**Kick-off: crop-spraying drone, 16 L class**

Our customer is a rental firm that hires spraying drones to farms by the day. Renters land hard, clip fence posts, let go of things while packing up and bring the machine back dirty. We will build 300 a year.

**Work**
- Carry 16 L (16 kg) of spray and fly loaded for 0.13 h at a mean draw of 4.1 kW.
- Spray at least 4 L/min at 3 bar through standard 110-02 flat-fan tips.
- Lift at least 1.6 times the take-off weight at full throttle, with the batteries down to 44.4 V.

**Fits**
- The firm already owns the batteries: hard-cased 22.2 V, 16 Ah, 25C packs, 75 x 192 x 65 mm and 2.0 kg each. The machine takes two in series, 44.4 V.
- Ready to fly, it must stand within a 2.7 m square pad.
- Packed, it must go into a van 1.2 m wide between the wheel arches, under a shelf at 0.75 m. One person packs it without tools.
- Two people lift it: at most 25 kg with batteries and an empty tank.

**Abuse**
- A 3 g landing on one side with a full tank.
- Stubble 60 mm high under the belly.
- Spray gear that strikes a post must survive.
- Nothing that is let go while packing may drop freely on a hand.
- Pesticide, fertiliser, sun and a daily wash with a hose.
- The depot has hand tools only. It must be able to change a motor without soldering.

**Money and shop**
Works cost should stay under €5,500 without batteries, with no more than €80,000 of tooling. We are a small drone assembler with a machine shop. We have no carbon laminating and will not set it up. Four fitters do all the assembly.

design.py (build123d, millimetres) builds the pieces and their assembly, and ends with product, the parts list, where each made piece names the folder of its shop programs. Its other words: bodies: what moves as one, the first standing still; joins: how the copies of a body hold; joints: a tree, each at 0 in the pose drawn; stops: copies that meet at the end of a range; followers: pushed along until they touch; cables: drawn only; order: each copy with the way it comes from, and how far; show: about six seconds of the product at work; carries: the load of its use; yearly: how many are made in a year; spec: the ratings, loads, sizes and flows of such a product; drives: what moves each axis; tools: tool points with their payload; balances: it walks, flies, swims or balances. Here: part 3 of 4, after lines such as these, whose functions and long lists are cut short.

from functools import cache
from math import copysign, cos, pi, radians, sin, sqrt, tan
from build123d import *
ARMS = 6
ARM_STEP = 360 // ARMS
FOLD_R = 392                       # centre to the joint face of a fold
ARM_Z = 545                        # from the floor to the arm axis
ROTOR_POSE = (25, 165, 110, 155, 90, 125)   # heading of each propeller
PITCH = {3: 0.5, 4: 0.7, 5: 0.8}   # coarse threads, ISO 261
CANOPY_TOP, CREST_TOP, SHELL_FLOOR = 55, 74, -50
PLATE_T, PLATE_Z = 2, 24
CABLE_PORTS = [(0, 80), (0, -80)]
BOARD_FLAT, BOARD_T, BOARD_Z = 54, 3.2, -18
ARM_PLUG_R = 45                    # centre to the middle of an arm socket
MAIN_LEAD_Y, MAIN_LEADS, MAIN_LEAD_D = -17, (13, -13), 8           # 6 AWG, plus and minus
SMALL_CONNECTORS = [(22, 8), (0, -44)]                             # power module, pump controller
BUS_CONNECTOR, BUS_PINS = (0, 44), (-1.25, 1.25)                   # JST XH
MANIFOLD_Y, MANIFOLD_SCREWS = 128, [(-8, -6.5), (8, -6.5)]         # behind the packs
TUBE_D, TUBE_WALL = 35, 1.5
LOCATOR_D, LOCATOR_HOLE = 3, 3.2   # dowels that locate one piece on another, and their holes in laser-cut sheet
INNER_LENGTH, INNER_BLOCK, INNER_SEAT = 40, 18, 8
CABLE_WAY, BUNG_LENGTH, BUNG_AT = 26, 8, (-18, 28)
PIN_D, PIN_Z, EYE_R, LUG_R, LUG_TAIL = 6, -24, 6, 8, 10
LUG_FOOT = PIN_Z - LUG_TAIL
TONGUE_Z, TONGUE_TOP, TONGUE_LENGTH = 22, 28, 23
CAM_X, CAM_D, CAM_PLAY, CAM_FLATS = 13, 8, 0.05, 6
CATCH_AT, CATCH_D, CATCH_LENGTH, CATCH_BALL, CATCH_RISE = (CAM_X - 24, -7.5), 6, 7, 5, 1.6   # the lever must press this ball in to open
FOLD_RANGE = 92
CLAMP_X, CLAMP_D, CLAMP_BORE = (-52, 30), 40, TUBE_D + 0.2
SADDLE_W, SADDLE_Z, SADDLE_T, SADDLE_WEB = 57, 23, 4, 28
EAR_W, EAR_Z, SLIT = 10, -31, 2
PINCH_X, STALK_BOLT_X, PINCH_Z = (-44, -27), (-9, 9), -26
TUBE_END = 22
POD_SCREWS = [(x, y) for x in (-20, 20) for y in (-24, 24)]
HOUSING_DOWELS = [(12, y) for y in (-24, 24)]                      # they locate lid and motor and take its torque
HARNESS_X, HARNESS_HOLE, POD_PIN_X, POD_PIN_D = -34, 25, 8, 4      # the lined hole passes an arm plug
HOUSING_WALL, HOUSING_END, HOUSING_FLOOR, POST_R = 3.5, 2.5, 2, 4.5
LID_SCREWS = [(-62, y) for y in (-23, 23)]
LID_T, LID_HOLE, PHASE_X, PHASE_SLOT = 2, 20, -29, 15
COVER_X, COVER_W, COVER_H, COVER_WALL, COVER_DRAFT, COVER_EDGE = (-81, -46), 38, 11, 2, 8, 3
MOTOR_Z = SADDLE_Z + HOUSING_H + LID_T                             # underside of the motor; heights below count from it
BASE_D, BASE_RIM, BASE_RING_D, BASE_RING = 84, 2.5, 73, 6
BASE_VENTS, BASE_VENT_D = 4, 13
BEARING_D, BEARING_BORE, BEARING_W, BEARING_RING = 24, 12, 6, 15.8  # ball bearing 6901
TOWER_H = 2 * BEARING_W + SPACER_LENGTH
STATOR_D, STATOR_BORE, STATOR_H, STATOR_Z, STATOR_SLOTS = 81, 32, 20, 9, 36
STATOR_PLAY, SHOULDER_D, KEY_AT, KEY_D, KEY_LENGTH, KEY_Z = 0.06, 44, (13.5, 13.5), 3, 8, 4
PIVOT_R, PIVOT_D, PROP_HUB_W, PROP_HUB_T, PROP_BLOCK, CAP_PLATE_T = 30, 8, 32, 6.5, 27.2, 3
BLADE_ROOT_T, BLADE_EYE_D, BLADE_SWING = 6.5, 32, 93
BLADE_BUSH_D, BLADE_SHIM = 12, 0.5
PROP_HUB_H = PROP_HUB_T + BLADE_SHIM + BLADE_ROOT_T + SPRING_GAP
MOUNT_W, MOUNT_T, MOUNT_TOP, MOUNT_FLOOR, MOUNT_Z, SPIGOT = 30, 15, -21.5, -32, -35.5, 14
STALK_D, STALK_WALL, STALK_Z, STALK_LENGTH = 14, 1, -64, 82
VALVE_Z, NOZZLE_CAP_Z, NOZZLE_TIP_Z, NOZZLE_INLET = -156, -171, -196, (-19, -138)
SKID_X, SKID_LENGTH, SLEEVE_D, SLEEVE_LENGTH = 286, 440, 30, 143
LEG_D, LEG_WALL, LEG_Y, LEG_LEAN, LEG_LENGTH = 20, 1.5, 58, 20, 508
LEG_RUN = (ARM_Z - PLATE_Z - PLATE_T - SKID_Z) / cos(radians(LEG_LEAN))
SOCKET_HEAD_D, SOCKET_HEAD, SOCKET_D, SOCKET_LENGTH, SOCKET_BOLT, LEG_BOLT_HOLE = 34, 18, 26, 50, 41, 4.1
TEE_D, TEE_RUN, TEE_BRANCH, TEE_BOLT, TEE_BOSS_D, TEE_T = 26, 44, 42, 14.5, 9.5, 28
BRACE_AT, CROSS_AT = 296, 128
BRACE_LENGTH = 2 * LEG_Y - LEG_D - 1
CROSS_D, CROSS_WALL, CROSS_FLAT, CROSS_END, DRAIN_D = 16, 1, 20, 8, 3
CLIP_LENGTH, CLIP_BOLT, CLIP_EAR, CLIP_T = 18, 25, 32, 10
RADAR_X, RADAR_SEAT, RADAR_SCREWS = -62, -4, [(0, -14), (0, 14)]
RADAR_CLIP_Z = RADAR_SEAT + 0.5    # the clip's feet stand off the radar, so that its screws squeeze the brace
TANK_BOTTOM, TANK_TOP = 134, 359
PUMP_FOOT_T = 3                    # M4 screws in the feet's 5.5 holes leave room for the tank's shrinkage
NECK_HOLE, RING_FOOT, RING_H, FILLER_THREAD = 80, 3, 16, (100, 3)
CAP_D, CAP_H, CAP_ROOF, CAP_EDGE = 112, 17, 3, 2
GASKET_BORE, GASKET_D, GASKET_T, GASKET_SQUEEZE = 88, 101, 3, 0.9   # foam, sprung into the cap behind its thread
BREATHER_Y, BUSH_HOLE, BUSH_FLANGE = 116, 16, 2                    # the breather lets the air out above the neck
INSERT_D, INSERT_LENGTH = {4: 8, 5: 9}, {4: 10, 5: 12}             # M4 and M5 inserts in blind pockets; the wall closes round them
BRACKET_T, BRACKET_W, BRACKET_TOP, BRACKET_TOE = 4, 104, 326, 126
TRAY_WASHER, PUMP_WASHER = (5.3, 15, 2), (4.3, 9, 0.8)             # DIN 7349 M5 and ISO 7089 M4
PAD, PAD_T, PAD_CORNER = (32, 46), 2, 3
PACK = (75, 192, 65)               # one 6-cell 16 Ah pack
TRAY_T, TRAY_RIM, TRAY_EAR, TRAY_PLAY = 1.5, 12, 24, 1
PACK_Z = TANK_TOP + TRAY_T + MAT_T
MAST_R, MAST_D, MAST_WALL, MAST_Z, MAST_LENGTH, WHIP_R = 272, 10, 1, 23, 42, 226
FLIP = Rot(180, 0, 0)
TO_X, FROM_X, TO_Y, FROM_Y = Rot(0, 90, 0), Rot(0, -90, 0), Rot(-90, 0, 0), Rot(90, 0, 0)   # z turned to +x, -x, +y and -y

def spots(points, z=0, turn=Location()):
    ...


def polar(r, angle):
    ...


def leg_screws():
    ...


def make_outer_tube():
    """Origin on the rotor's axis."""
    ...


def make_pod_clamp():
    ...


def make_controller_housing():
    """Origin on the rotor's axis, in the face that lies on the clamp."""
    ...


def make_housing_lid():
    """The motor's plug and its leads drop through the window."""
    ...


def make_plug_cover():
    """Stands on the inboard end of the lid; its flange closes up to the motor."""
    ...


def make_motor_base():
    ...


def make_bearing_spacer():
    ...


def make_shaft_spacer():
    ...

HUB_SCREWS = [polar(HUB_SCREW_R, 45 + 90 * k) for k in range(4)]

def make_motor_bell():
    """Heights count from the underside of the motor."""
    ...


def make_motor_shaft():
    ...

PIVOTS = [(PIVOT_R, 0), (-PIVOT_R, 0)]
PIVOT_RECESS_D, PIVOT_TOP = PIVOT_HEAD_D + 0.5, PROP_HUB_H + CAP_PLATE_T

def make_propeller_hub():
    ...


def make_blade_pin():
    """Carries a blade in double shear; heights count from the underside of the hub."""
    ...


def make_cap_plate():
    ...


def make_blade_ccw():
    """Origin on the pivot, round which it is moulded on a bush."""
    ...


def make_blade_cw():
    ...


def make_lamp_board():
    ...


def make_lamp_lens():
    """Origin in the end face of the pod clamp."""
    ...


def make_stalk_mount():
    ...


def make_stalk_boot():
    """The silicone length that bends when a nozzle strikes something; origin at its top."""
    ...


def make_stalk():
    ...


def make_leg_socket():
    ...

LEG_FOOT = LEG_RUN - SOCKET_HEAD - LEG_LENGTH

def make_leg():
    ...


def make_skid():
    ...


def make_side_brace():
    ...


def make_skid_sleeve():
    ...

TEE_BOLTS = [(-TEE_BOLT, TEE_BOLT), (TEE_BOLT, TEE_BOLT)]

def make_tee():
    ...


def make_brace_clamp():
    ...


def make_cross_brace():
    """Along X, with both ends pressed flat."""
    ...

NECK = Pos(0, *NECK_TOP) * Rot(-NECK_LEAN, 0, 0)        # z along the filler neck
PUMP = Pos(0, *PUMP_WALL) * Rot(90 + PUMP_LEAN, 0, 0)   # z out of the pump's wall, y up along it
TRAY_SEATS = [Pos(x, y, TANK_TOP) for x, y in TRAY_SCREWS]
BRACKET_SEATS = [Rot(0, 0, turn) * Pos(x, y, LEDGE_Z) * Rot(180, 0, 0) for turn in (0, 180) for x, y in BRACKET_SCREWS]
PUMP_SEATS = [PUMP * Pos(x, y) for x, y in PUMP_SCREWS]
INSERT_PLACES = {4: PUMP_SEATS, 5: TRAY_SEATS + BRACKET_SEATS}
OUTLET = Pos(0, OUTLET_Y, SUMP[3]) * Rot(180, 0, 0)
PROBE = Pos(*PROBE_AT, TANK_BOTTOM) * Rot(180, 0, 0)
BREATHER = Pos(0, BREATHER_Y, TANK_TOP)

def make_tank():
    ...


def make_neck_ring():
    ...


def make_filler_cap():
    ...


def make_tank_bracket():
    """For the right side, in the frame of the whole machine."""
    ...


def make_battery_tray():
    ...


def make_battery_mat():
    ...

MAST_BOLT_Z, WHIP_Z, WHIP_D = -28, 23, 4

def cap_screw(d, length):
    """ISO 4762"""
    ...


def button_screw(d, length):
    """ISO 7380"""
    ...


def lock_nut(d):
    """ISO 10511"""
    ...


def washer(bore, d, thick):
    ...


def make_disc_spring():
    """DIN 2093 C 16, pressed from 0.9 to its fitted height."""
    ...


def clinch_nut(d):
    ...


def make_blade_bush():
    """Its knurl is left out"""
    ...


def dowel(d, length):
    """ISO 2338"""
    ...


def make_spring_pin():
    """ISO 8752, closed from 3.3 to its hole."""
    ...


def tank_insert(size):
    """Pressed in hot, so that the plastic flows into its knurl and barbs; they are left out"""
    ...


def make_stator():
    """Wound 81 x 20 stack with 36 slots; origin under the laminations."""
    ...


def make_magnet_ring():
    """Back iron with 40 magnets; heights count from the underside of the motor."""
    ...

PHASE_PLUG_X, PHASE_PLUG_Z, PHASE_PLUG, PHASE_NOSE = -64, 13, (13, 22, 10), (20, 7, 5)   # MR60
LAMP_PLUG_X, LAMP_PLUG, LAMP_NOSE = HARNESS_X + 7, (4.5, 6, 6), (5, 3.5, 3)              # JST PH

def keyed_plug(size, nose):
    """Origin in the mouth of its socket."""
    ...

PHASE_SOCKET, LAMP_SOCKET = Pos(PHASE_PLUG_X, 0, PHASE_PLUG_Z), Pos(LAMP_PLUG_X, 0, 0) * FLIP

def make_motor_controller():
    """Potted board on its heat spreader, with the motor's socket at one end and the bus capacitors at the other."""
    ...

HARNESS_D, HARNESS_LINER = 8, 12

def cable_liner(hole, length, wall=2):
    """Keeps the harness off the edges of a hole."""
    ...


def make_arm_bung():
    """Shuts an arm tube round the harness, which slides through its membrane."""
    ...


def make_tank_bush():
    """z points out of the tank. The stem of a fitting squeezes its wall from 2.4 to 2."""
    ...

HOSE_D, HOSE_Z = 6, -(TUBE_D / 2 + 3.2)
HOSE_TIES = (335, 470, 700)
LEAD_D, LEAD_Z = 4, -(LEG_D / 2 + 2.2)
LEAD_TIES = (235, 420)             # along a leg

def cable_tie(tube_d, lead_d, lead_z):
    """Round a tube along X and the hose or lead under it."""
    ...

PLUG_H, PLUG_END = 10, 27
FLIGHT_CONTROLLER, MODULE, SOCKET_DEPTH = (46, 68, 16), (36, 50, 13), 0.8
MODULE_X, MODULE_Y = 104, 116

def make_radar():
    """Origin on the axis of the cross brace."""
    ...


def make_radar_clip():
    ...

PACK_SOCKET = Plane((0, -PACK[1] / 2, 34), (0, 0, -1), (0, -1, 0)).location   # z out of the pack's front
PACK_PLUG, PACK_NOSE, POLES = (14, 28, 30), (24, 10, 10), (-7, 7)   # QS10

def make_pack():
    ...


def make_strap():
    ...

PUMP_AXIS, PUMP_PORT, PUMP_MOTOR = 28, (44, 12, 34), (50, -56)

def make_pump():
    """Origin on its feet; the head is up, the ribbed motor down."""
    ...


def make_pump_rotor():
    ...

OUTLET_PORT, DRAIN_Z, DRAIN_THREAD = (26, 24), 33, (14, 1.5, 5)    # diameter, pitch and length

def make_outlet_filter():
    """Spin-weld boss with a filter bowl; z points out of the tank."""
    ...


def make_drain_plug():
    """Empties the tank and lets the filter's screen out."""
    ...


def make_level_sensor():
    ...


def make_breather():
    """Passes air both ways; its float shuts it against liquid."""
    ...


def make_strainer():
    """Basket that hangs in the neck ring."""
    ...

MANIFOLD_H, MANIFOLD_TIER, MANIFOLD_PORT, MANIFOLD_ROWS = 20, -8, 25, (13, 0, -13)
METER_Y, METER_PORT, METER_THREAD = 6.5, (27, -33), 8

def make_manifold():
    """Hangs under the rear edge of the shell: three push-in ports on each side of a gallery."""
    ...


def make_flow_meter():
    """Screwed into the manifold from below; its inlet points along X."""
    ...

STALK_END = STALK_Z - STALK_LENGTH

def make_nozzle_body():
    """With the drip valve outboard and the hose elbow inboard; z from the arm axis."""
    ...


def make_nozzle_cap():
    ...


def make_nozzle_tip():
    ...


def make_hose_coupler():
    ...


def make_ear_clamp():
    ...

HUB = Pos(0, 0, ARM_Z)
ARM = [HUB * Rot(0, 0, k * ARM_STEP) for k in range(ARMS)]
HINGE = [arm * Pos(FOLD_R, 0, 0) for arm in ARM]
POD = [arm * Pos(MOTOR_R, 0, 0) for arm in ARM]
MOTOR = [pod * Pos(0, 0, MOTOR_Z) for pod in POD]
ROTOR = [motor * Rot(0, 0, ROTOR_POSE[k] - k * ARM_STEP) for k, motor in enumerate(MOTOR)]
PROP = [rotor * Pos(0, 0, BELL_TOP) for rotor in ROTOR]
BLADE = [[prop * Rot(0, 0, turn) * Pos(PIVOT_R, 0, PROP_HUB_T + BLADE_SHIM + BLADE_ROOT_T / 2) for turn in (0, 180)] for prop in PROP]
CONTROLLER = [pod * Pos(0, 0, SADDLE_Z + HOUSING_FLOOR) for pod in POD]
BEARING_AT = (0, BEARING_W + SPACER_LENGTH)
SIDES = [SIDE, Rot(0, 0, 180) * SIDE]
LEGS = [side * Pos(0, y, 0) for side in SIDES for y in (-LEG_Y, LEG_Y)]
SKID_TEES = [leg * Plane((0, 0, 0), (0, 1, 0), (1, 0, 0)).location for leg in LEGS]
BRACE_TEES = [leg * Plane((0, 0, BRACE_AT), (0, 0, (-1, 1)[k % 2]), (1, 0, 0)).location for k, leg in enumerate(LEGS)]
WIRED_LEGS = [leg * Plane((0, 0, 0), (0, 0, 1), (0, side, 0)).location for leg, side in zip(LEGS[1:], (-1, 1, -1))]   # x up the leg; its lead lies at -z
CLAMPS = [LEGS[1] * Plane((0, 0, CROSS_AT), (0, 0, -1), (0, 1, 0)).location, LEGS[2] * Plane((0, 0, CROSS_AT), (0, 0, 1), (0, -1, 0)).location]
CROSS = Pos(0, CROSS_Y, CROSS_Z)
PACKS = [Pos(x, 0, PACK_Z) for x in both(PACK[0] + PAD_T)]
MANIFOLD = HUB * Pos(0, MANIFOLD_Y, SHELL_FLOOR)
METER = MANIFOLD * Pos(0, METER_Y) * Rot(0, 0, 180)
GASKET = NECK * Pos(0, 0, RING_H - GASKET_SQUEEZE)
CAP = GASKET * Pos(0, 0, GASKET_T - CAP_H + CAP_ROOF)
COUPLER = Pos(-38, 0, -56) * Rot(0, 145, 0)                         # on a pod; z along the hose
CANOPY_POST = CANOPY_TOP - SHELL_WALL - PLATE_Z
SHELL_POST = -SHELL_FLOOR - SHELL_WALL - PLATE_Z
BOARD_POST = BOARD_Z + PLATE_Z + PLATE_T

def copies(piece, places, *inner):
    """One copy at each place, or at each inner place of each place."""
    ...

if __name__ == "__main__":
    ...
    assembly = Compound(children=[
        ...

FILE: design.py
        *copies(cable_liner(CABLE_WAY, INNER_SEAT - 0.2), HINGE, Pos(-0.2, 0, 0) * FROM_X, Pos(0.2, 0, 0) * TO_X),  # Cable liner
        *copies(make_arm_bung(), HINGE, Pos(BUNG_AT[0], 0, 0) * FROM_X, Pos(BUNG_AT[1], 0, 0) * TO_X),  # Arm bung
        *copies(make_outer_tube(), POD),  # Outer tube
        *copies(cable_tie(TUBE_D, HOSE_D, HOSE_Z), ARM, *(Pos(x, 0, 0) for x in HOSE_TIES)),  # Hose tie
        # pods
        *copies(make_pod_clamp(), POD),  # Pod clamp
        *copies(dowel(POD_PIN_D, 10), POD, Pos(POD_PIN_X, 0, SADDLE_Z + HOUSING_FLOOR - 10.2)),  # Pod pin
        *copies(cap_screw(3, 16), POD, *(Pos(x, -EAR_W / 2, PINCH_Z) * FROM_Y for x in PINCH_X)),  # Pinch bolt
        *copies(lock_nut(3), POD, *(Pos(x, EAR_W / 2, PINCH_Z) * TO_Y for x in PINCH_X)),  # Pinch nut
        *copies(make_controller_housing(), POD, Pos(0, 0, SADDLE_Z)),  # Controller housing
        *copies(dowel(LOCATOR_D, 12), MOTOR, *spots(HOUSING_DOWELS, -8)),  # Housing dowel
        *copies(cable_liner(HARNESS_HOLE, HARNESS_LINER, 1), CONTROLLER, Pos(HARNESS_X, 0, -HARNESS_LINER)),  # Harness liner
        *copies(make_motor_controller(), CONTROLLER),  # Motor controller
        *copies(keyed_plug(PHASE_PLUG, PHASE_NOSE), CONTROLLER, PHASE_SOCKET),  # Phase plug
        *copies(keyed_plug(LAMP_PLUG, LAMP_NOSE), CONTROLLER, LAMP_SOCKET),  # Lamp plug
        *copies(make_housing_lid(), MOTOR, Pos(0, 0, -LID_T)),  # Housing lid
        *copies(cable_liner(BASE_VENT_D, BASE_RING, 1.3), MOTOR, Pos(PHASE_X, 0, 0)),  # Phase bush
        *copies(make_plug_cover(), MOTOR),  # Plug cover
        *copies(button_screw(3, 10), MOTOR, *spots(LID_SCREWS, COVER_WALL)),  # Lid screw
        *copies(cap_screw(4, 30), POD, *spots(POD_SCREWS, SADDLE_Z - SADDLE_T, FLIP)),  # Pod screw
        *copies(make_lamp_board(), POD, Pos(TUBE_END, 0, 0) * TO_X),  # Lamp board
        *copies(make_lamp_lens(), POD, Pos(CLAMP_X[1], 0, 0) * TO_X),  # Lamp lens
        # motors
        *copies(make_motor_base(), MOTOR),  # Motor base
        *copies(make_stator(), MOTOR, Pos(0, 0, STATOR_Z)),  # Stator
        *copies(dowel(KEY_D, KEY_LENGTH), MOTOR, Pos(*KEY_AT, KEY_Z)),  # Stator key
        *copies(washer(BEARING_RING + 0.2, BEARING_D, BEARING_W), MOTOR, *(Pos(0, 0, z) for z in BEARING_AT)),  # Bearing outer ring
        *copies(washer(BEARING_BORE, BEARING_RING, BEARING_W), ROTOR, *(Pos(0, 0, z) for z in BEARING_AT)),  # Bearing inner ring
        *copies(make_bearing_spacer(), MOTOR, Pos(0, 0, BEARING_W)),  # Bearing spacer
        *copies(make_shaft_spacer(), ROTOR, Pos(0, 0, BEARING_W)),  # Shaft spacer
        *copies(make_motor_bell(), ROTOR),  # Motor bell
        *copies(make_magnet_ring(), ROTOR),  # Magnet ring
        *copies(make_motor_shaft(), ROTOR),  # Motor shaft
        *copies(washer(5.3, 15, 1.2), ROTOR, FLIP),  # Thrust washer
        *copies(button_screw(5, 10), ROTOR, Pos(0, 0, -1.2) * FLIP),  # Shaft screw
        # propellers
        *copies(make_propeller_hub(), PROP),  # Propeller hub
        *copies(make_blade_pin(), PROP, *spots(PIVOTS)),  # Blade pin
        *copies(washer(8.2, 24, BLADE_SHIM), PROP, *spots(PIVOTS, PROP_HUB_T)),  # Blade shim
        *copies(make_blade_ccw(), sum(BLADE[0::2], [])),  # Blade CCW
        *copies(make_blade_cw(), sum(BLADE[1::2], [])),  # Blade CW
        *copies(make_blade_bush(), sum(BLADE, [])),  # Blade bush
        *copies(make_disc_spring(), PROP, *spots(PIVOTS, PROP_HUB_H, FLIP)),  # Blade spring
        *copies(make_cap_plate(), PROP, Pos(0, 0, PROP_HUB_H)),  # Cap plate
        *copies(washer(4.3, 12, 1), PROP, *spots(PIVOTS, PIVOT_TOP)),  # Blade washer
        *copies(button_screw(4, 8), PROP, *spots(PIVOTS, PIVOT_TOP + 1)),  # Blade screw
        *copies(cap_screw(3, 25), PROP, *spots(HUB_SCREWS, PIVOT_TOP)),  # Propeller screw
        # nozzles
        *copies(make_stalk_mount(), POD),  # Stalk mount
        *copies(cap_screw(3, 20), POD, *(Pos(x, -MOUNT_T / 2, PINCH_Z) * FROM_Y for x in STALK_BOLT_X)),  # Stalk bolt
        *copies(lock_nut(3), POD, *(Pos(x, MOUNT_T / 2, PINCH_Z) * TO_Y for x in STALK_BOLT_X)),  # Stalk nut
        *copies(make_stalk_boot(), POD, Pos(0, 0, MOUNT_Z)),  # Stalk boot
        *copies(make_ear_clamp(), POD, Pos(0, 0, MOUNT_Z - 9), Pos(0, 0, STALK_Z - 11)),  # Ear clamp
        *copies(make_stalk(), POD, Pos(0, 0, STALK_END)),  # Stalk
        *copies(make_nozzle_body(), POD),  # Nozzle body
        *copies(make_nozzle_cap(), POD),  # Nozzle cap
        *copies(make_nozzle_tip(), POD),  # Nozzle tip
        *copies(make_hose_coupler(), POD, COUPLER),  # Hose coupler
        # landing gear
        *copies(make_leg_socket(), LEGS, Pos(0, 0, LEG_RUN)),  # Leg socket
        *copies(cap_screw(4, 10), [HUB], *spots(leg_screws(), -PLATE_Z)),  # Leg screw
        *copies(make_leg(), LEGS, Pos(0, 0, LEG_FOOT)),  # Leg
        *[leg * Rot(0, 0, 180 * k) * Pos(0, -SOCKET_D / 2, LEG_RUN - SOCKET_BOLT) * FROM_Y * cap_screw(4, 35) for k, leg in enumerate(LEGS)],  # Leg bolt
        *[leg * Rot(0, 0, 180 * k) * Pos(0, SOCKET_D / 2, LEG_RUN - SOCKET_BOLT) * TO_Y * lock_nut(4) for k, leg in enumerate(LEGS)],  # Leg nut
        *copies(make_skid(), SIDES, Pos(0, -SKID_LENGTH / 2, 0) * TO_Y),  # Skid
        *copies(make_skid_sleeve(), SIDES, *(Rot(0, 0, turn) * Pos(0, SKID_LENGTH / 2 + 6 - SLEEVE_LENGTH, 0) * TO_Y for turn in (180, 0))),  # Skid sleeve
        *copies(make_tee(), SKID_TEES + BRACE_TEES),  # Tee

        *copies(cap_screw(4, 35), SKID_TEES + BRACE_TEES, *spots(TEE_BOLTS, TEE_T / 2)),  # Tee bolt
        *copies(lock_nut(4), SKID_TEES, *spots(TEE_BOLTS, -TEE_T / 2, FLIP)),  # Tee nut
        *copies(make_spring_pin(), SKID_TEES + BRACE_TEES + CLAMPS, Pos(0, 0, -TEE_D / 2)),  # Tee pin
        *copies(make_side_brace(), SIDES, Pos(0, -BRACE_LENGTH / 2, BRACE_AT) * TO_Y),  # Side brace
        *copies(cable_tie(LEG_D, LEAD_D, LEAD_Z), WIRED_LEGS, *(Pos(x, 0, 0) for x in LEAD_TIES)),  # Lead tie
        *copies(make_brace_clamp(), CLAMPS),  # Brace clamp
        *copies(cap_screw(4, 20), CLAMPS, Pos(0, CLIP_BOLT, CLIP_T / 2 + 2 * CROSS_WALL)),  # Brace bolt
        *copies(lock_nut(4), CLAMPS, Pos(0, CLIP_BOLT, -CLIP_T / 2) * FLIP),  # Brace nut
        CROSS * make_cross_brace(),  # Cross brace-1
        CROSS * Pos(RADAR_X, 0, 0) * make_radar(),  # Height radar-1
        CROSS * Pos(RADAR_X, 0, 0) * make_radar_clip(),  # Radar clip-1
        *copies(button_screw(4, 10), [CROSS * Pos(RADAR_X, 0, 0)], *spots(RADAR_SCREWS, RADAR_CLIP_Z + 1)),  # Radar screw
        # tank, battery and plumbing
        Location() * make_tank(),  # Tank-1
        *copies(tank_insert(5), INSERT_PLACES[5]),  # Tank insert
        *copies(tank_insert(4), INSERT_PLACES[4]),  # Pump insert
        *copies(make_tank_bracket(), [Rot(0, 0, 0), Rot(0, 0, 180)]),  # Tank bracket
        *copies(clinch_nut(4), BRACE_TEES, *spots(TEE_BOLTS, -TEE_T / 2 - BRACKET_T, FLIP)),  # Clinch nut
        *copies(washer(*TRAY_WASHER), TRAY_SEATS, Pos(0, 0, TRAY_T)),  # Tray washer
        *copies(button_screw(5, 12), TRAY_SEATS, Pos(0, 0, TRAY_T + TRAY_WASHER[2])),  # Tray screw
        *copies(button_screw(5, 12), BRACKET_SEATS, Pos(0, 0, BRACKET_T)),  # Bracket screw
        *copies(washer(*PUMP_WASHER), PUMP_SEATS, Pos(0, 0, PUMP_FOOT_T)),  # Pump washer
        *copies(button_screw(4, 10), PUMP_SEATS, Pos(0, 0, PUMP_FOOT_T + PUMP_WASHER[2])),  # Pump screw
        NECK * make_neck_ring(),  # Neck ring-1
        NECK * make_strainer(),  # Strainer-1
        CAP * make_filler_cap(),  # Filler cap-1
        GASKET * washer(GASKET_BORE, GASKET_D, GASKET_T),  # Cap gasket-1
        OUTLET * make_outlet_filter(),  # Outlet filter-1
        OUTLET * Pos(0, 0, DRAIN_Z) * make_drain_plug(),  # Drain plug-1
        *copies(make_tank_bush(), [PROBE, BREATHER]),  # Tank bush
        PROBE * Pos(0, 0, BUSH_FLANGE) * make_level_sensor(),  # Level sensor-1
        BREATHER * Pos(0, 0, BUSH_FLANGE) * make_breather(),  # Breather-1
        PUMP * make_pump(),  # Pump-1
        PUMP * make_pump_rotor(),  # Pump rotor-1
        MANIFOLD * make_manifold(),  # Manifold-1
        *copies(button_screw(3, 30), [MANIFOLD], *spots(MANIFOLD_SCREWS, -MANIFOLD_H, FLIP)),  # Manifold screw
        METER * make_flow_meter(),  # Flow meter-1
        Pos(0, 0, TANK_TOP) * make_battery_tray(),  # Battery tray-1
        Pos(0, 0, TANK_TOP + TRAY_T) * make_battery_mat(),  # Battery mat-1
        *copies(make_pack(), PACKS),  # Battery pack
        *copies(keyed_plug(PACK_PLUG, PACK_NOSE), PACKS, PACK_SOCKET),  # Pack plug
        Location() * make_strap(),  # Battery strap-1
    ])


# ================================================================ product
def made(folder, material, finish, **more):
    return {"folder": folder, "material": material, "finish": finish, **more}


def bought(name, finish, material, grams, **more):
    return {"bought": name, "finish": finish, "material": material, "grams": grams, **more}


def standard(name, finish="stainless steel"):
    return {"bought": name, "finish": finish, "material": "stainless steel 304"}


def thread(male, d, start, end, pitch=None):
    return {"male": male, "d": d, "pitch": pitch or PITCH[d], "from": list(start), "to": list(end)}


ALLOY, SHEET_ALLOY, NYLON, STAINLESS = "aluminium 6061-T6", "aluminium 5052-H32", "PA6-GF30", "stainless steel 303"
BLACK, GREY, BLACK_PLASTIC, RED = "#1c1c1e anodised aluminium", "#85878a anodised aluminium", "#1d1d1f plastic", "#a3141f plastic"
ARM_CONNECTOR, CATCH = "XT90 2+2 power and signal connector pair 90 A", "press-in ball plunger 6 x 7, ball 5, 20 to 35 N"
NOZZLE, PUMP_UNIT = "flat fan nozzle set 110-02 with drip valve", "diaphragm pump 5 L/min with brushless motor 48 V 60 W"
FRAMELESS_MOTOR = "frameless brushless motor 8120, outer rotor, 36 slots, 40 poles, 100 rpm/V, 48 V 3100 W"

pieces = {
    "Bottom plate": made("bottom_plate", ALLOY, BLACK),
    "Top plate": made("top_plate", ALLOY, BLACK),
    "Deck bridge": made("deck_bridge", ALLOY, BLACK),
    "Canopy": made("canopy", "ASA", RED),
    "Lower shell": made("lower_shell", "ASA", RED),
    "Rim seal": made("rim_seal", "foam", "black foam"),
    "Foam pad": made("foam_pad", "foam", "dark grey foam"),
    "Power board": made("power_board", "FR4", "green"),
    "Mast clamp": made("mast_clamp", "PA12", "#2a2c33 plastic"),
    "Mast": made("mast", ALLOY, GREY),
    "Inner arm": made("inner_arm", ALLOY, BLACK),
    "Root block": made("root_block", ALLOY, "aluminium"),
    "Inner socket": made("inner_socket", ALLOY, BLACK),
    "Outer socket": made("outer_socket", ALLOY, BLACK),
    "Hinge pin": made("hinge_pin", "stainless steel 420", "stainless steel"),
    "Lock cam": made("lock_cam", STAINLESS, "stainless steel"),
    "Lock lever": made("lock_lever", ALLOY, BLACK),
    "Outer tube": made("outer_tube", ALLOY, BLACK),
    "Pod clamp": made("pod_clamp", "aluminium 6063-T6", GREY),
    "Controller housing": made("controller_housing", ALLOY, GREY),
    "Housing lid": made("housing_lid", ALLOY, GREY),
    "Plug cover": made("plug_cover", "ASA", "#85878a plastic"),
    "Lamp board": made("lamp_board", "FR4", "white"),
    "Lamp lens": made("lamp_lens", "PC", "#35c98a clear plastic"),
    "Motor base": made("motor_base", ALLOY, GREY),
    "Bearing spacer": made("bearing_spacer", ALLOY, "aluminium"),
    "Shaft spacer": made("shaft_spacer", ALLOY, "aluminium"),
    "Motor bell": made("motor_bell", ALLOY, GREY),
    "Motor shaft": made("motor_shaft", STAINLESS, "stainless steel"),
    "Propeller hub": made("propeller_hub", ALLOY, GREY),
    "Blade pin": made("blade_pin", STAINLESS, "stainless steel"),
    "Cap plate": made("cap_plate", ALLOY, GREY),
    "Blade CCW": made("blade_ccw", NYLON, "#2b2b2d plastic"),
    "Blade CW": made("blade_cw", NYLON, "#2b2b2d plastic"),
    "Stalk mount": made("stalk_mount", NYLON, BLACK_PLASTIC),
    "Stalk boot": made("stalk_boot", "silicone", "black rubber"),
    "Stalk": made("stalk", ALLOY, BLACK),
    "Leg socket": made("leg_socket", ALLOY, BLACK),
    "Leg": made("leg", "aluminium 7075-T6", BLACK),
    "Skid": made("skid", ALLOY, BLACK),
    "Skid sleeve": made("skid_sleeve", "foam", "black foam"),
    "Tee": made("tee", NYLON, BLACK_PLASTIC),
    "Side brace": made("side_brace", ALLOY, BLACK),
    "Brace clamp": made("brace_clamp", NYLON, BLACK_PLASTIC),
    "Cross brace": made("cross_brace", SHEET_ALLOY, BLACK),
    "Tank": made("tank", "HDPE", "#dcd9d2 plastic"),
    "Neck ring": made("neck_ring", "HDPE", "#dcd9d2 plastic", threads=[thread(True, FILLER_THREAD[0], (0, 0, RING_H), (0, 0, 5), FILLER_THREAD[1])]),
    "Filler cap": made("filler_cap", "PP", BLACK_PLASTIC, threads=[thread(False, FILLER_THREAD[0], (0, 0, 0), (0, 0, CAP_H - CAP_ROOF), FILLER_THREAD[1])]),
    "Tank bracket": made("tank_bracket", SHEET_ALLOY, BLACK),
    "Battery tray": made("battery_tray", SHEET_ALLOY, BLACK),
    "Battery mat": made("battery_mat", "rubber EPDM", "black rubber"),

    "Stator": bought(FRAMELESS_MOTOR, "copper", "copper", 370),
    "Magnet ring": bought(FRAMELESS_MOTOR, "black paint", "steel", 125),
    "Motor controller": bought("potted field-oriented motor controller 48 V 80 A with harness, motor socket and 12 V lamp output", "#20302a plastic", "FR4", 70),
    "Flight controller": bought("crop-spraying flight controller 5 V 3 W with gyros, accelerometers and barometer", "dark grey paint", "aluminium", 87),
    "Power module": bought("fused power module 48 V to 5 V and 12 V, 3 A each", BLACK_PLASTIC, "ABS", 40),
    "Bus hub": bought("CAN bus hub 12 V", BLACK_PLASTIC, "ABS", 30),
    "Receiver": bought("radio receiver 2.4 GHz 12 V 3 W", BLACK_PLASTIC, "ABS", 40),
    "Pump controller": bought("brushless pump controller 48 V 6 A with fuse", BLACK_PLASTIC, "ABS", 35),
    "Satellite antenna": bought("satellite antenna with compass 5 V", "#8d8b88 plastic", "ABS", 35),
    "Whip antenna": bought("whip antenna 2.4 GHz", BLACK_PLASTIC, "TPE", 4),
    "Height radar": bought("height radar 24 GHz 12 V 2 W", "#55534f plastic", "ABS", 95, threads=[thread(False, 4, (x, y, RADAR_SEAT), (x, y, -14)) for x, y in RADAR_SCREWS]),
    "Radar clip": bought("stainless saddle clip 16 mm", "blackened steel", "stainless steel 304", 5),
    "Battery pack": bought("lithium polymer battery 6S 22.2 V 16 Ah 25C in a hard case, with keyed two-pole socket, fuse, protection and thermistor", "#6d6e75 plastic", "lithium polymer", 2000),
    "Pack plug": bought("QS10 keyed, shrouded two-pole anti-spark plug 190 A, 400 A for a minute", BLACK_PLASTIC, "PA6", 28),
    "Battery strap": bought("webbing strap 25 mm with cam buckle", "black fabric", "fabric", 35, flexible=True),
    "Arm socket": bought(ARM_CONNECTOR, "yellow plastic", "PA6", 7),
    "Arm plug": bought(ARM_CONNECTOR, "yellow plastic", "PA6", 7),
    "Phase plug": bought("MR60 keyed three-pole plug 60 A, 80 A for a minute", "yellow plastic", "PA6", 5),
    "Lamp plug": bought("JST PH keyed two-pole plug 2 A", "white plastic", "PA6", 0.2),
    "Small connector": bought("XT30 connector pair 15 A", "yellow plastic", "PA6", 2),
    "Bus connector": bought("JST XH keyed two-pole connector pair 3 A, pitch 2.5", "white plastic", "PA6", 0.5),
    "Pump": bought(PUMP_UNIT, "#2c2a2a plastic", "PA6-GF30", 340),
    "Pump rotor": bought(PUMP_UNIT, "steel", "steel", 50),
    "Outlet filter": bought("spin-weld tank outlet with 50 mesh filter, drain and 8 mm push-in port", "#b9b5ae plastic", "HDPE", 22,
                            threads=[thread(False, DRAIN_THREAD[0], (0, 0, DRAIN_Z), (0, 0, DRAIN_Z - DRAIN_THREAD[2] - 1), DRAIN_THREAD[1])]),
    "Drain plug": bought("drain plug M14 x 1.5 with FKM O-ring", "#b9b5ae plastic", "PP", 3,
                         threads=[thread(True, DRAIN_THREAD[0], (0, 0, 0), (0, 0, -DRAIN_THREAD[2]), DRAIN_THREAD[1])]),
    "Level sensor": bought("liquid level sensor 5 V with barbed 12 mm stem", "#4a4238 plastic", "PP", 8),
    "Breather": bought("float breather valve with barbed 12 mm stem", "#b9b5ae plastic", "PP", 4),
    "Strainer": bought("filler strainer basket 74 mm", "white plastic", "PP", 22),
    "Manifold": bought("six-way push-in manifold 6 mm", BLACK_PLASTIC, "acetal (POM)", 28, threads=[thread(False, 10, (0, METER_Y, -MANIFOLD_H), (0, METER_Y, METER_THREAD + 2 - MANIFOLD_H), 1)]),
    "Flow meter": bought("turbine flow meter 5 V, 0.5 to 6 L/min", BLACK_PLASTIC, "acetal (POM)", 30, threads=[thread(True, 10, (0, 0, -MANIFOLD_H), (0, 0, METER_THREAD - MANIFOLD_H), 1)]),
    "Nozzle body": bought(NOZZLE, BLACK_PLASTIC, "PA6", 20),
    "Nozzle cap": bought(NOZZLE, "#173d33 plastic", "acetal (POM)", 5),
    "Nozzle tip": bought(NOZZLE, "#173d33 plastic", "acetal (POM)", 1),
    "Hose coupler": bought("push-in hose coupler 6 mm", BLACK_PLASTIC, "acetal (POM)", 4),
    "Ear clamp": bought("stainless ear clamp 20 mm", "blackened steel", "stainless steel 304", 2),
    "Hose tie": bought("cable tie 4 x 200", BLACK_PLASTIC, "PA6", 1, flexible=True),
    "Lead tie": bought("cable tie 4 x 150", BLACK_PLASTIC, "PA6", 0.7, flexible=True),
    "Arm grommet": bought("rubber grommet 45 x 52 x 5.5", "black rubber", "rubber EPDM", 8),
    "Cable liner": bought("rubber sleeve 23 x 27 x 8", "black rubber", "rubber EPDM", 1),
    "Arm bung": bought("split membrane grommet 8 x 32 x 8", "black rubber", "rubber EPDM", 3),
    "Lead grommet": bought("split oval grommet 42 x 18 x 2 for two 8 mm leads", "black rubber", "rubber EPDM", 4),
    "Cable bush": bought("rubber grommet 13 x 16 x 2", "black rubber", "rubber EPDM", 1),
    "Harness liner": bought("rubber sleeve 23 x 25 x 12", "black rubber", "rubber EPDM", 1),
    "Phase bush": bought("rubber sleeve 11 x 13 x 6", "black rubber", "rubber EPDM", 0.4),
    "Tank bush": bought("top-hat sealing grommet 12 x 16", "black rubber", "rubber EPDM", 1.5),
    "Cap gasket": bought("flat gasket 88 x 101 x 3, closed-cell EPDM foam", "black foam", "foam", 1),
    "Tank insert": bought("blind heat-set insert M5 x 12, knurled and barbed", "stainless steel", "stainless steel 304", 4, threads=[thread(False, 5, (0, 0, 0), (0, 0, 1 - INSERT_LENGTH[5]))]),
    "Pump insert": bought("blind heat-set insert M4 x 10, knurled and barbed", "stainless steel", "stainless steel 304", 3, threads=[thread(False, 4, (0, 0, 0), (0, 0, 1 - INSERT_LENGTH[4]))]),
    "Blade bush": bought("knurled bronze bush 8 x 12 x 6.5", "bronze", "phosphor bronze", 4),
    "Blade shim": bought("PTFE thrust washer 8 x 24 x 0.5", "white plastic", "PTFE", 0.4),
    "Blade washer": bought("washer DIN 9021 M4", "stainless steel", "stainless steel 304", 0.8),
    "Friction washer": bought("friction washer 6 x 12 x 1", "#4a4238 plastic", "phenolic laminate", 0.1),
    "Drag spring": bought("disc spring DIN 2093 12.5 x 6.2 x 1, 1.2 free, 1150 N at 1.05", "stainless steel", "stainless spring steel 301", 0.7),
    "Catch body": bought(CATCH, "stainless steel", "stainless steel 304", 0.6),
    "Catch ball": bought(CATCH, "stainless steel", "stainless steel 420", 0.5),
    **{name: bought("disc spring DIN 2093 C 16, 0.9 free, 130 N at 0.6", "stainless steel", "stainless spring steel 301", 0.5) for name in ("Lock spring", "Blade spring")},
    "Tee pin": bought("slotted spring pin ISO 8752 3 x 26", "blackened steel", "stainless spring steel 301", 0.9),
    "Thrust washer": bought("washer DIN 9021 M5", "stainless steel", "stainless steel 304", 1.5),
    "Tray washer": bought("washer DIN 7349 M5", "stainless steel", "stainless steel 304", 2.4),
    "Canopy washer": {"bought": "NYLON M3", "finish": BLACK_PLASTIC},
    **{name: standard(size) for size, names in {
        "BEARING 6901": ["Bearing outer ring", "Bearing inner ring"],
        f"STANDOFF M3x{CANOPY_POST}": ["Canopy standoff"], f"STANDOFF M3x{SHELL_POST}": ["Shell standoff"], f"STANDOFF M3x{BOARD_POST}": ["Board standoff"],
        "CLINCH M4": ["Clinch nut"], "CLINCH M3": ["Bridge nut"], "ISO2338 4x10": ["Lever stop", "Pod pin"], "ISO2338 3x12": ["Housing dowel"],
        "ISO2338 3x8": ["Stator key", "Root dowel", "Deck dowel"], "ISO7089 M4": ["Lever washer", "Pump washer"], "ISO7089 M5": ["Pin washer"],
        "ISO7380 M3x6": ["Bridge screw", "Block screw"], "ISO7380 M3x8": ["Canopy screw", "Shell screw", "Board screw"], "ISO7380 M3x10": ["Lid screw"],
        "ISO7380 M3x30": ["Manifold screw"], "ISO7380 M4x8": ["Lever screw", "Blade screw"], "ISO7380 M4x10": ["Root screw", "Deck screw", "Pump screw", "Radar screw"],
        "ISO7380 M5x10": ["Shaft screw"], "ISO7380 M5x12": ["Bracket screw", "Tray screw"],
        "ISO4762 M3x16": ["Pinch bolt", "Mast bolt"], "ISO4762 M3x20": ["Stalk bolt"], "ISO4762 M3x25": ["Propeller screw"], "ISO4762 M4x10": ["Leg screw"],
        "ISO4762 M4x30": ["Pod screw"], "ISO10511 M3": ["Pinch nut", "Stalk nut", "Mast nut"], "ISO10511 M5": ["Pin nut"]}.items() for name in names},
    **{name: standard(size, "blackened steel") for size, names in {
        "ISO7380 M3x5": ["Inner socket screw", "Outer socket screw"], "ISO4762 M4x20": ["Brace bolt"], "ISO4762 M4x35": ["Leg bolt", "Tee bolt"],
        "ISO10511 M4": ["Leg nut", "Tee nut", "Brace nut"]}.items() for name in names},
}


def names(piece, count, first=1):
    return [f"{piece}-{first + i}" for i in range(count)]


def on(k, piece, count=1):
    """The copies of a piece that belong to arm, leg or side k."""
    return names(piece, count, k * count + 1)


def one(k, piece):
    return f"{piece}-{k + 1}"


def blades(k):
    return on(k // 2, ("Blade CCW", "Blade CW")[k % 2], 2)


def at(place, x=0, y=0, z=0):
    return [round(v, 3) for v in (place * Pos(x, y, z)).position]


def way(place, x, y, z):
    return [round(v, 5) for v in ((place * Pos(x, y, z)).position - place.position).normalized()]


WORLD, UP, DOWN = Location(), [0, 0, 1], [0, 0, -1]
TANGENT = [(k * ARM_STEP + 90 - ROTOR_POSE[k] + 90) % 180 - 90 for k in range(ARMS)]   # turns each propeller square to its arm
bodies, joints, stops, followers, drives, joins = {"frame": ["Bottom plate-1"]}, [], [], [], [], []

for k in range(ARMS):
    n = k + 1
    per_arm = {"Outer socket": 1, "Outer socket screw": 1, "Outer tube": 1, "Pod clamp": 1, "Pod pin": 1, "Pinch bolt": 2, "Pinch nut": 2,
               "Controller housing": 1, "Motor controller": 1, "Housing lid": 1, "Lid screw": 2, "Pod screw": 4, "Lamp board": 1, "Lamp lens": 1,
               "Motor base": 1, "Stator": 1, "Stator key": 1, "Harness liner": 1, "Phase bush": 1, "Bearing outer ring": 2, "Bearing spacer": 1,
               "Friction washer": 2, "Housing dowel": 2, "Phase plug": 1, "Lamp plug": 1, "Plug cover": 1, "Stalk mount": 1, "Stalk bolt": 2, "Stalk nut": 2,
               "Stalk boot": 1, "Ear clamp": 2, "Stalk": 1, "Nozzle body": 1, "Nozzle cap": 1, "Nozzle tip": 1, "Hose coupler": 1}
    per_rotor = {"Motor bell": 1, "Bearing inner ring": 2, "Magnet ring": 1, "Motor shaft": 1, "Shaft spacer": 1, "Thrust washer": 1, "Shaft screw": 1,
                 "Propeller hub": 1, "Blade pin": 2, "Blade shim": 2, "Blade spring": 2, "Cap plate": 1, "Blade washer": 2, "Blade screw": 2, "Propeller screw": 4}
    bodies[f"arm {n}"] = [c for piece, count in per_arm.items() for c in on(k, piece, count)] + on(k, "Hose tie", 3)[1:] + on(k, "Cable liner", 2)[1:] + on(k, "Arm bung", 2)[1:]
    bodies[f"catch {n}"] = [one(k, "Catch ball")]
    bodies[f"lock {n}"] = [one(k, piece) for piece in ("Lock cam", "Lock lever", "Lever washer", "Lever screw")]
    bodies[f"rotor {n}"] = [c for piece, count in per_rotor.items() for c in on(k, piece, count)]
    joints += [
        {"name": f"lock {n}", "type": "hinge", "on": "frame", "moves": f"lock {n}", "at": at(HINGE[k], CAM_X, 0, TONGUE_TOP), "axis": UP,
         "range": [0, 90], "holds_by": [one(k, "Lock spring"), one(k, "Lock lever")]},
        {"name": f"catch {n}", "type": "slide", "on": "frame", "moves": f"catch {n}", "at": at(HINGE[k], *CATCH_AT, TONGUE_TOP), "axis": UP, "range": [-CATCH_RISE, 0]},
        {"name": f"fold {n}", "type": "hinge", "on": "frame", "moves": f"arm {n}", "at": at(HINGE[k], z=PIN_Z), "axis": way(ARM[k], 0, 1, 0),
         "range": [0, FOLD_RANGE], "after": {f"lock {n}": 90, f"rotor {n}": TANGENT[k]},
         "holds_by": [one(k, "Lock cam"), one(k, "Outer socket")]},   # the cam holds the open arm; the friction washers brake its fall and keep it folded
        {"name": f"rotor {n}", "type": "hinge", "on": f"arm {n}", "moves": f"rotor {n}", "at": at(MOTOR[k], z=TOWER_H / 2), "axis": UP}]
    stops += [{"joint": f"lock {n}", "at": 0, "between": [one(k, "Lock cam"), one(k, "Outer socket")]},
              {"joint": f"lock {n}", "at": 90, "between": [one(k, "Lock lever"), one(k, "Lever stop")]}]
    followers += [{"joint": f"catch {n}", "between": [one(k, "Catch ball"), one(k, "Lock lever")], "toward": 1}]
    stops += [{"joint": f"fold {n}", "at": end, "between": [one(k, "Outer socket"), one(k, "Inner socket")]} for end in (0, FOLD_RANGE)]
    drives += [{"joint": f"rotor {n}", "by": [one(k, "Stator"), one(k, "Magnet ring")], "rated": 3, "peak": 6, "speed": 4300 * 6, "brake": False}]
    for side, blade, bush, spring, place in zip("ab", blades(k), on(k, "Blade bush", 2), on(k, "Blade spring", 2), BLADE[k]):
        bodies[f"blade {n}{side}"] = [blade, bush]
        joins += [[blade, bush, "overmould"]]
        joints += [{"name": f"blade {n}{side}", "type": "hinge", "on": f"rotor {n}", "moves": f"blade {n}{side}", "at": at(place), "axis": UP,
                    "range": [-BLADE_SWING, BLADE_SWING], "holds_by": [spring, bush]}]
        stops += [{"joint": f"blade {n}{side}", "at": end, "between": [blade, one(k, "Propeller hub")]} for end in (-BLADE_SWING, BLADE_SWING)]
    joins += [[one(k, a), one(k, b), how] for a, b, how in (
        ("Inner socket", "Inner arm", "glue"), ("Outer socket", "Outer tube", "glue"), ("Lever stop", "Inner socket", "press"),
        ("Catch body", "Inner socket", "press"), ("Arm grommet", "Inner arm", "press"), ("Pod clamp", "Outer tube", "clamp"), ("Pod clamp", "Lamp lens", "glue"),
        ("Lamp board", "Lamp lens", "glue"), ("Motor controller", "Controller housing", "glue"),
        ("Stator", "Motor base", "glue"), ("Stator key", "Motor base", "press"), ("Magnet ring", "Motor bell", "glue"),
        ("Motor shaft", "Motor bell", "press"), ("Stalk boot", "Stalk mount", "press"), ("Stalk boot", "Stalk", "press"), ("Nozzle body", "Stalk", "glue"),
        ("Pod pin", "Pod clamp", "press"), ("Harness liner", "Pod clamp", "press"), ("Phase bush", "Motor base", "press"),
        ("Phase plug", "Motor controller", "press"), ("Lamp plug", "Motor controller", "press"))]
    joins += [[one(k, "Shaft screw"), one(k, "Motor shaft"), "glue"]]   # a thread-locking patch, which every screw without a lock nut has
    joins += [[ring, one(k, "Motor base"), "press"] for ring in on(k, "Bearing outer ring", 2)]
    joins += [[ring, one(k, "Motor shaft"), "press"] for ring in on(k, "Bearing inner ring", 2)]
    for root, pin in zip(on(k, "Root block", 2), on(k, "Root dowel", 2)):
        joins += [[root, one(k, "Inner arm"), "glue"], [pin, root, "press"]]
    joins += [[c, one(k, seat), how] for piece, seat, how in (("Friction washer", "Outer socket", "glue"), ("Housing dowel", "Controller housing", "press"),
                                                              ("Blade pin", "Propeller hub", "press")) for c in on(k, piece, 2)]
    joins += [[bung, one(k, arm), "press"] for bung, arm in zip(on(k, "Arm bung", 2), ("Inner arm", "Outer tube"))]
    joins += [[liner, one(k, socket), "press"] for liner, socket in zip(on(k, "Cable liner", 2), ("Inner socket", "Outer socket"))]
    joins += [[clamp, one(k, "Stalk boot"), "clamp"] for clamp in on(k, "Ear clamp", 2)]
    joins += [[tie, one(k, arm), "tie"] for tie, arm in zip(on(k, "Hose tie", 3), ("Inner arm", "Outer tube", "Outer tube"))]
    joins += [[one(k, "Arm socket"), "Power board-1", "solder"], [one(k, "Rim seal"), "Lower shell-1", "glue"]]

bodies.update({"pump rotor": ["Pump rotor-1"], "filler cap": ["Filler cap-1", "Cap gasket-1"]})
joints += [{"name": "pump", "type": "hinge", "on": "frame", "moves": "pump rotor", "at": at(PUMP, 0, -30, PUMP_AXIS), "axis": way(PUMP, 0, 1, 0)},
           {"name": "filler cap", "type": "screw", "on": "frame", "moves": "filler cap", "at": at(NECK), "axis": way(NECK, 0, 0, 1),
            "pitch": FILLER_THREAD[1], "range": [0, 1800], "comes_out": True}]
drives += [{"joint": "pump", "by": ["Pump-1", "Pump rotor-1"], "rated": 0.16, "peak": 0.4, "speed": 3600 * 6, "brake": False}]

AVIONICS = ["Power module-1", "Bus hub-1", "Receiver-1", "Pump controller-1", "Flight controller-1"]
joins += [[c, "Top plate-1", "press"] for c in names("Canopy standoff", 4) + names("Bridge nut", 4)]
joins += [[c, "Bottom plate-1", "press"] for c in names("Shell standoff", 5) + names("Board standoff", 4)]
joins += [["Deck dowel-1", "Root block-2", "press"], ["Deck dowel-2", "Root block-8", "press"]]
joins += [["Lead grommet-1", "Lower shell-1", "press"], ["Lead grommet-2", "Bottom plate-1", "press"]]
joins += [[pad, other, "glue"] for pad, *faces in zip(names("Foam pad", 6), AVIONICS + AVIONICS[-1:], 4 * ["Top plate-1"] + 2 * ["Deck bridge-1"]) for other in faces]
joins += [[c, "Power board-1", "solder"] for c in ["Bus connector-1", *names("Small connector", 2)]]
joins += [[c, wall, "press"] for k, wall in enumerate(("Lower shell-1", "Bottom plate-1", "Top plate-1")) for c in on(k, "Cable bush", 2)]
joins += [["Mast clamp-1", "Inner arm-1", "clamp"], ["Mast-1", "Mast clamp-1", "glue"], ["Whip antenna-1", "Mast clamp-1", "glue"], ["Satellite antenna-1", "Mast-1", "glue"]]
for k in range(4):
    joins += [[one(k, "Tee"), one(k, "Leg"), "clamp"], [one(k, "Tee"), one(k // 2, "Skid"), "clamp"], [one(k, "Skid sleeve"), one(k // 2, "Skid"), "press"],
              [one(k + 4, "Tee"), one(k, "Leg"), "clamp"], [one(k + 4, "Tee"), one(k // 2, "Side brace"), "clamp"]]
    joins += [[one(k, "Tee pin"), one(k // 2, "Skid"), "press"], [one(k + 4, "Tee pin"), one(k, "Leg"), "press"]]
    joins += [[nut, one(k // 2, "Tank bracket"), "press"] for nut in on(k, "Clinch nut", 2)]
joins += [[tie, one(k + 1, "Leg"), "tie"] for k in range(len(WIRED_LEGS)) for tie in on(k, "Lead tie", 2)]
joins += [["Brace clamp-1", "Leg-2", "clamp"], ["Brace clamp-2", "Leg-3", "clamp"], ["Radar clip-1", "Cross brace-1", "clamp"]]
joins += [["Tee pin-9", "Leg-2", "press"], ["Tee pin-10", "Leg-3", "press"]]
joins += [[insert, "Tank-1", "press"] for insert in names("Tank insert", 8) + names("Pump insert", 4)]
joins += [["Neck ring-1", "Tank-1", "weld"], ["Outlet filter-1", "Tank-1", "weld"], ["Strainer-1", "Neck ring-1", "rests"], ["Cap gasket-1", "Filler cap-1", "press"]]
joins += [[bush, other, "press"] for bush, fitting in zip(names("Tank bush", 2), ("Level sensor-1", "Breather-1")) for other in ("Tank-1", fitting)]
joins += [["Battery mat-1", "Battery tray-1", "glue"], *([pad, "Battery pack-1", "glue"] for pad in names("Foam pad", 2, 7))]
joins += [[one(k, "Pack plug"), one(k, "Battery pack"), "press"] for k in range(2)]   # sprung contacts that pull out by hand
joins += [["Battery strap-1", c, "tie"] for c in names("Tank bracket", 2) + names("Battery pack", 2)]   # drawn tight by its cam buckle


# ---------------------------------------------------------------- cables and hoses
# Main rail: two 6S packs in series, each with its fuse and protection, 44.4 V (50.4 V full), 90 A in hover and 390 A at most. Each pack takes
#   one keyed two-pole anti-spark plug; a link joins the two plugs, and 6 AWG leads run on to the power board. Either plug, at the open front
#   of the battery bay, isolates the machine. There is no stop button: the pilot disarms by radio.
# Rotors 1 to 6: each on its own 80 A controller, 65 A at most, fed by its arm harness (2 x 12 AWG and a bus pair) from a 90 A arm socket;
#   three 12 AWG phase leads run from the stator to a keyed plug under the plug cover. No brakes, no encoders.
#   4300 rpm and 150 N are one pod's rating at 48 V; with all six at full throttle the packs sag, to 140 N each when full and 115 N at 44.4 V.
# Lamps 1 to 6: 12 V, 50 mA, from the controller's lamp output by the lamp lead and its plug.
# Pump: 44.4 V, 1.5 A, from the fused pump controller by the pump lead.
# 5 V and 12 V rails, 3 A each: from the fused power module to the flight controller, which passes them to the receiver and the bus hub.
# Satellite antenna, height radar, flow meter, level sensor and the arms' bus: each by its own lead to the bus hub; the bus enters the
#   power board by a JST XH plug, which fits no power outlet. Whip: by coax to the receiver.
# Liquid: sump, filter, pump, flow meter, manifold and six drip valves; six nozzles pass 4.7 L/min at 3 bar. The breather lets air in.
def lead(d, finish, *runs):
    """Each run: a body, the place that its points count from, and points with their directions."""
    return {"d": d, "finish": finish, "through": [[body, at(place, *p), way(place, *heading)] for body, place, *points in runs for p, heading in points]}


X, Y, Z, NX, NY, NZ = (1, 0, 0), (0, 1, 0), (0, 0, 1), (-1, 0, 0), (0, -1, 0), (0, 0, -1)
WIRE, HOSE = "black rubber", "clear"
PLUG_Z, UNIT_Z, SMALL_TOP = BOARD_Z + BOARD_T + PLUG_H / 2, PLATE_Z + PLATE_T + PAD_T + MODULE[2] / 2, BOARD_Z + BOARD_T + 10
CONTROLLER_Z, HOSE_UNDER_FOLD = SADDLE_Z + HOUSING_FLOOR, LUG_FOOT - HOSE_D / 2 - 1
PHASE_LEAD_D, WINDING_Z, BELLY_Z = 4.5, MOTOR_Z + STATOR_Z - 2.5 - CONTROLLER_Z, SHELL_FLOOR + MANIFOLD_TIER
SLACK = [((110 + 19 * i, *polar(12, 90 * i)), (1, *polar(1, 90 * i + 90))) for i in range(8)]   # two loose turns pay out when an arm folds
HOSE_PORTS = ((1, 1), (1, 0), (-1, 0), (-1, 1), (-1, 2), (1, 2))   # side and row of the manifold for each arm
HOSE_WAYS = ((),                                                   # for each row: straight out, round the rear leg, and forward inside the legs
             (((95, 114), (1, -0.45)), ((152, 56), (0.6, -1))),
             (((80, 62), (0, -1)), ((80, -110), (0, -1))))


def hose_to_arm(k):
    """From the manifold along the belly, and up to the arm."""
    side, row = HOSE_PORTS[k]
    port = (MANIFOLD_PORT, MANIFOLD_Y + MANIFOLD_ROWS[row]), (1, 0)
    belly = [((side * x, y, BELLY_Z), (side * u, v, 0)) for (x, y), (u, v) in (port, *HOSE_WAYS[row])]
    rise = [((205, side * 6, -50), (1, -side * 0.35, 0.3)), ((MAST_R, 0, MAST_BOLT_Z - 9), X)] if row == 1 else [((182, 0, -50), (1, 0, 0.45)), ((250, 0, -26), (1, 0, 0.1))]
    return ("frame", HUB, *belly), ("frame", ARM[k], *rise)


cables = []
for k in range(ARMS):
    arm = f"arm {k + 1}"
    cables += [
        lead(HARNESS_D, WIRE, ("frame", ARM[k], ((ARM_PLUG_R + PLUG_END, 0, PLUG_Z), X), *SLACK, ((300, 4, 0), X), ((FOLD_R - 35, 0, 0), X), ((FOLD_R - 4, 0, 0), X)),
             (arm, ARM[k], ((FOLD_R + 4, 0, 0), X), ((FOLD_R + 45, 0, 0), X)), (arm, POD[k], ((HARNESS_X - 29, 0, -4), X), ((HARNESS_X - 1, 0, CONTROLLER_Z), Z))),
        lead(2.5, WIRE, (arm, POD[k], ((LAMP_PLUG_X, 0, CONTROLLER_Z - LAMP_PLUG[2]), NZ), ((LAMP_PLUG_X, 0, 12), NZ), ((LAMP_PLUG_X + 12, 0, 0), X), ((TUBE_END, 0, 0), X))),
        *(lead(PHASE_LEAD_D, WIRE, (arm, CONTROLLER[k], ((PHASE_PLUG_X + PHASE_PLUG[0] / 2, 6.5 * row, PHASE_PLUG_Z + 2.5), (1, 0, -0.3)), ((-41, 4.8 * row, 9.5), X),
                                    ((PHASE_X + x, y, WINDING_Z - 6), Z), ((PHASE_X + x, y, WINDING_Z), Z)))
          for row in (-1, 0, 1) for x, y in [polar(2.7, 180 - 120 * row)]),
        lead(HOSE_D, HOSE, *hose_to_arm(k), ("frame", ARM[k], ((HOSE_TIES[0] - 12, 0, HOSE_Z), X), ((HOSE_TIES[0] + 3, 0, HOSE_Z), X), ((FOLD_R - 18, 0, HOSE_UNDER_FOLD), X)),
             (arm, ARM[k], ((FOLD_R + 22, 0, HOSE_UNDER_FOLD), X), ((HOSE_TIES[1] - 3, 0, HOSE_Z), X), ((HOSE_TIES[2] + 20, 0, HOSE_Z), X)),
             (arm, POD[k] * COUPLER, ((0, 0, -16), Z), ((0, 0, 16), Z)),
             (arm, POD[k], ((NOZZLE_INLET[0], 0, -110), NZ), ((NOZZLE_INLET[0], 0, NOZZLE_INLET[1]), NZ)))]

PACK_FRONT, PACK_LEAD_Z = -PACK[1] / 2 - PACK_PLUG[2], PACK_Z + PACK_SOCKET.position.Z
INNER_POLE, OUTER_POLE = ((PACK[0] + PAD_T) / 2 + x for x in POLES)
for x, finish in zip(MAIN_LEADS, ("red rubber", WIRE)):
    side = copysign(1, x)
    cables += [lead(MAIN_LEAD_D, finish, ("frame", WORLD, ((side * OUTER_POLE, PACK_FRONT, PACK_LEAD_Z), NY), ((side * 43, PACK_FRONT - 26, PACK_LEAD_Z + 26), Z),
                                          ((side * 34, PACK_FRONT, PACK_LEAD_Z + 52), (-side * 0.3, 1, 0)), ((x, MAIN_LEAD_Y - 36, PACK_LEAD_Z + 56), Y)),
                    ("frame", HUB, ((x, MAIN_LEAD_Y, BELLY_Z), Z), ((x, MAIN_LEAD_Y, BOARD_Z), Z)))]
cables += [lead(MAIN_LEAD_D, "red rubber", ("frame", WORLD, ((-INNER_POLE, PACK_FRONT, PACK_LEAD_Z), NY), ((0, PACK_FRONT - INNER_POLE, PACK_LEAD_Z), X), ((INNER_POLE, PACK_FRONT, PACK_LEAD_Z), Y)))]

FC_X, FC_Y, SIDE_UNIT, END_UNIT = FLIGHT_CONTROLLER[0] / 2, FLIGHT_CONTROLLER[1] / 2, MODULE_X - MODULE[1] / 2 + SOCKET_DEPTH, MODULE_Y - MODULE[0] / 2 + SOCKET_DEPTH
PORT_Y = CABLE_PORTS[0][1]
FC_Z = PLATE_Z + 2 * PLATE_T + PAD_T + FLIGHT_CONTROLLER[2] / 2
cables += [lead(4, WIRE, ("frame", HUB, (start, heading), (end, heading))) for start, end, heading in (
    ((FC_X, 8, FC_Z), (SIDE_UNIT, 8, UNIT_Z), X), ((-FC_X, -8, FC_Z), (-SIDE_UNIT, -8, UNIT_Z), NX),
    ((15, FC_Y, FC_Z), (15, END_UNIT, UNIT_Z), Y), ((15, -FC_Y, FC_Z), (15, -END_UNIT, UNIT_Z), NY))]
cables += [
    lead(4, "red rubber", ("frame", HUB, ((*SMALL_CONNECTORS[0], SMALL_TOP), Z), ((46, -3, 26), (1, 0, 0.9)), ((SIDE_UNIT, -8, UNIT_Z), X))),
    lead(4, "red rubber", ("frame", HUB, ((*SMALL_CONNECTORS[1], SMALL_TOP), Z), ((3, -PORT_Y, 22), (0, -0.4, 1)), ((3, -END_UNIT, UNIT_Z), NY))),
    lead(2.5, WIRE, ("frame", HUB, ((*BUS_CONNECTOR, SMALL_TOP), Z), ((0, PORT_Y - 4.5, 22), Z), ((0, PORT_Y + 6, UNIT_Z + 2.3), Y), ((0, END_UNIT, UNIT_Z + 2.3), Y)))]


def up_leg(k):
    """Through both ties of a wired leg, and round the tee between them."""
    low, high = LEAD_TIES
    return "frame", WIRED_LEGS[k], *(((x, 0, z), X) for x, z in ((low, LEAD_Z), (BRACE_AT - TEE_RUN / 2, LEAD_Z - 4), (BRACE_AT + TEE_RUN / 2, LEAD_Z - 4), (high, LEAD_Z)))

def to_hub(x, y, *approach, end=None):
    """A sensor lead that rises through the rear cable port at (x, y) from its middle."""
    rise = [((x, PORT_Y + y, ARM_Z + SHELL_FLOOR - 4), Z), ((x, PORT_Y + y, ARM_Z + 25), Z)]
    return lead(2.5, WIRE, *approach, ("frame", WORLD, *rise, *(end or [((x * 2.3, END_UNIT, ARM_Z + UNIT_Z + y / 4), Y)])))


cables += [
    to_hub(4.5, 0, ("frame", HUB, ((MAST_R - 3, 12, MAST_Z + MAST_LENGTH + 0.5), NZ), ((MAST_R - 14, 23, 5), NZ), ((MAST_R - 50, 14, -25), NX), ((150, 14, -54), NX), ((60, 30, -68), (-1, 0.6, 0)), ((18, PORT_Y - 9, -70), (-1, 0.6, 0)))),
    to_hub(-4.5, 0, ("frame", HUB, ((WHIP_R - WHIP_D / 2, 0, WHIP_Z + 2), NX), ((WHIP_R - 6, 0, WHIP_Z + 2), NX), ((WHIP_R - 22, 22, 16), (-0.4, 0.6, -0.7)), ((WHIP_R - 40, 21, -22), (-1, -0.2, -1)), ((150, 18, -55), NX), ((62, 34, -72), (-1, 0.6, 0)), ((10, PORT_Y - 6, -74), (-1, 0.4, 0))),
           end=[((-22, PORT_Y - 8, ARM_Z + UNIT_Z), (-1, -0.6, 0)), ((-SIDE_UNIT, 8, ARM_Z + UNIT_Z), NX)]),
    to_hub(0, -1, ("frame", METER, ((0, 16, METER_PORT[1]), Y))),
    to_hub(-2.6, 4, ("frame", CROSS, ((RADAR_X - 39, 0, -15), NX), ((-190, 12, -2), (-1, 0, 0.4))), up_leg(1),
           ("frame", HUB, ((-20, PORT_Y + 4, -72), X))),
    to_hub(2.6, 4, ("frame", PROBE, ((0, 0, BUSH_FLANGE + 12), Z)), ("frame", WORLD, ((90, -8, 106), (1, 0.6, 0)), ((150, 30, 135), (1, 0.6, 0.8))), up_leg(0),
           ("frame", HUB, ((20, PORT_Y + 6, -78), NX))),
    lead(4, WIRE, ("frame", PUMP, ((-PUMP_MOTOR[0] / 2, -12, PUMP_AXIS), NX)), ("frame", WORLD, ((-120, -108, 172), (-1, 0.2, 1))), up_leg(2),
         ("frame", HUB, ((-24, -PORT_Y - 3, -76), X), ((-3, -PORT_Y + 2, SHELL_FLOOR - 4), Z), ((-3, -PORT_Y + 2, 24), Z), ((-5, -END_UNIT, UNIT_Z), NY))),
    # suction and delivery hoses
    lead(8, HOSE, ("frame", OUTLET, ((OUTLET_PORT[0], 0, OUTLET_PORT[1]), X)), ("frame", WORLD, ((72, -92, 126), (0, -0.7, 0.7))), ("frame", PUMP, (PUMP_PORT, NX))),
    lead(8, HOSE, ("frame", PUMP, ((-PUMP_PORT[0], *PUMP_PORT[1:]), NX)),
         ("frame", WORLD, ((-131, -144, 182), (-1, 0.1, 0.8)), ((-162, -134, 252), Z), ((-114, -96, 405), (0.3, 0.5, 0.7)), ((-92, 0, 442), Y), ((-84, 92, 444), (0.3, 1, 0.1))),
         ("frame", METER, ((METER_PORT[0], 0, METER_PORT[1]), NX)))]


# ---------------------------------------------------------------- order of assembly
def put(what, heading=None, travel=0, **more):
    step = {"put": [what] if isinstance(what, str) else what, **more}
    return step | {"from": heading, "travel": travel} if heading else step


def group(name, steps, heading=None, travel=0, **more):
    return [{"group": name, "steps": steps}, put(f"@{name}", heading, travel, **more)]
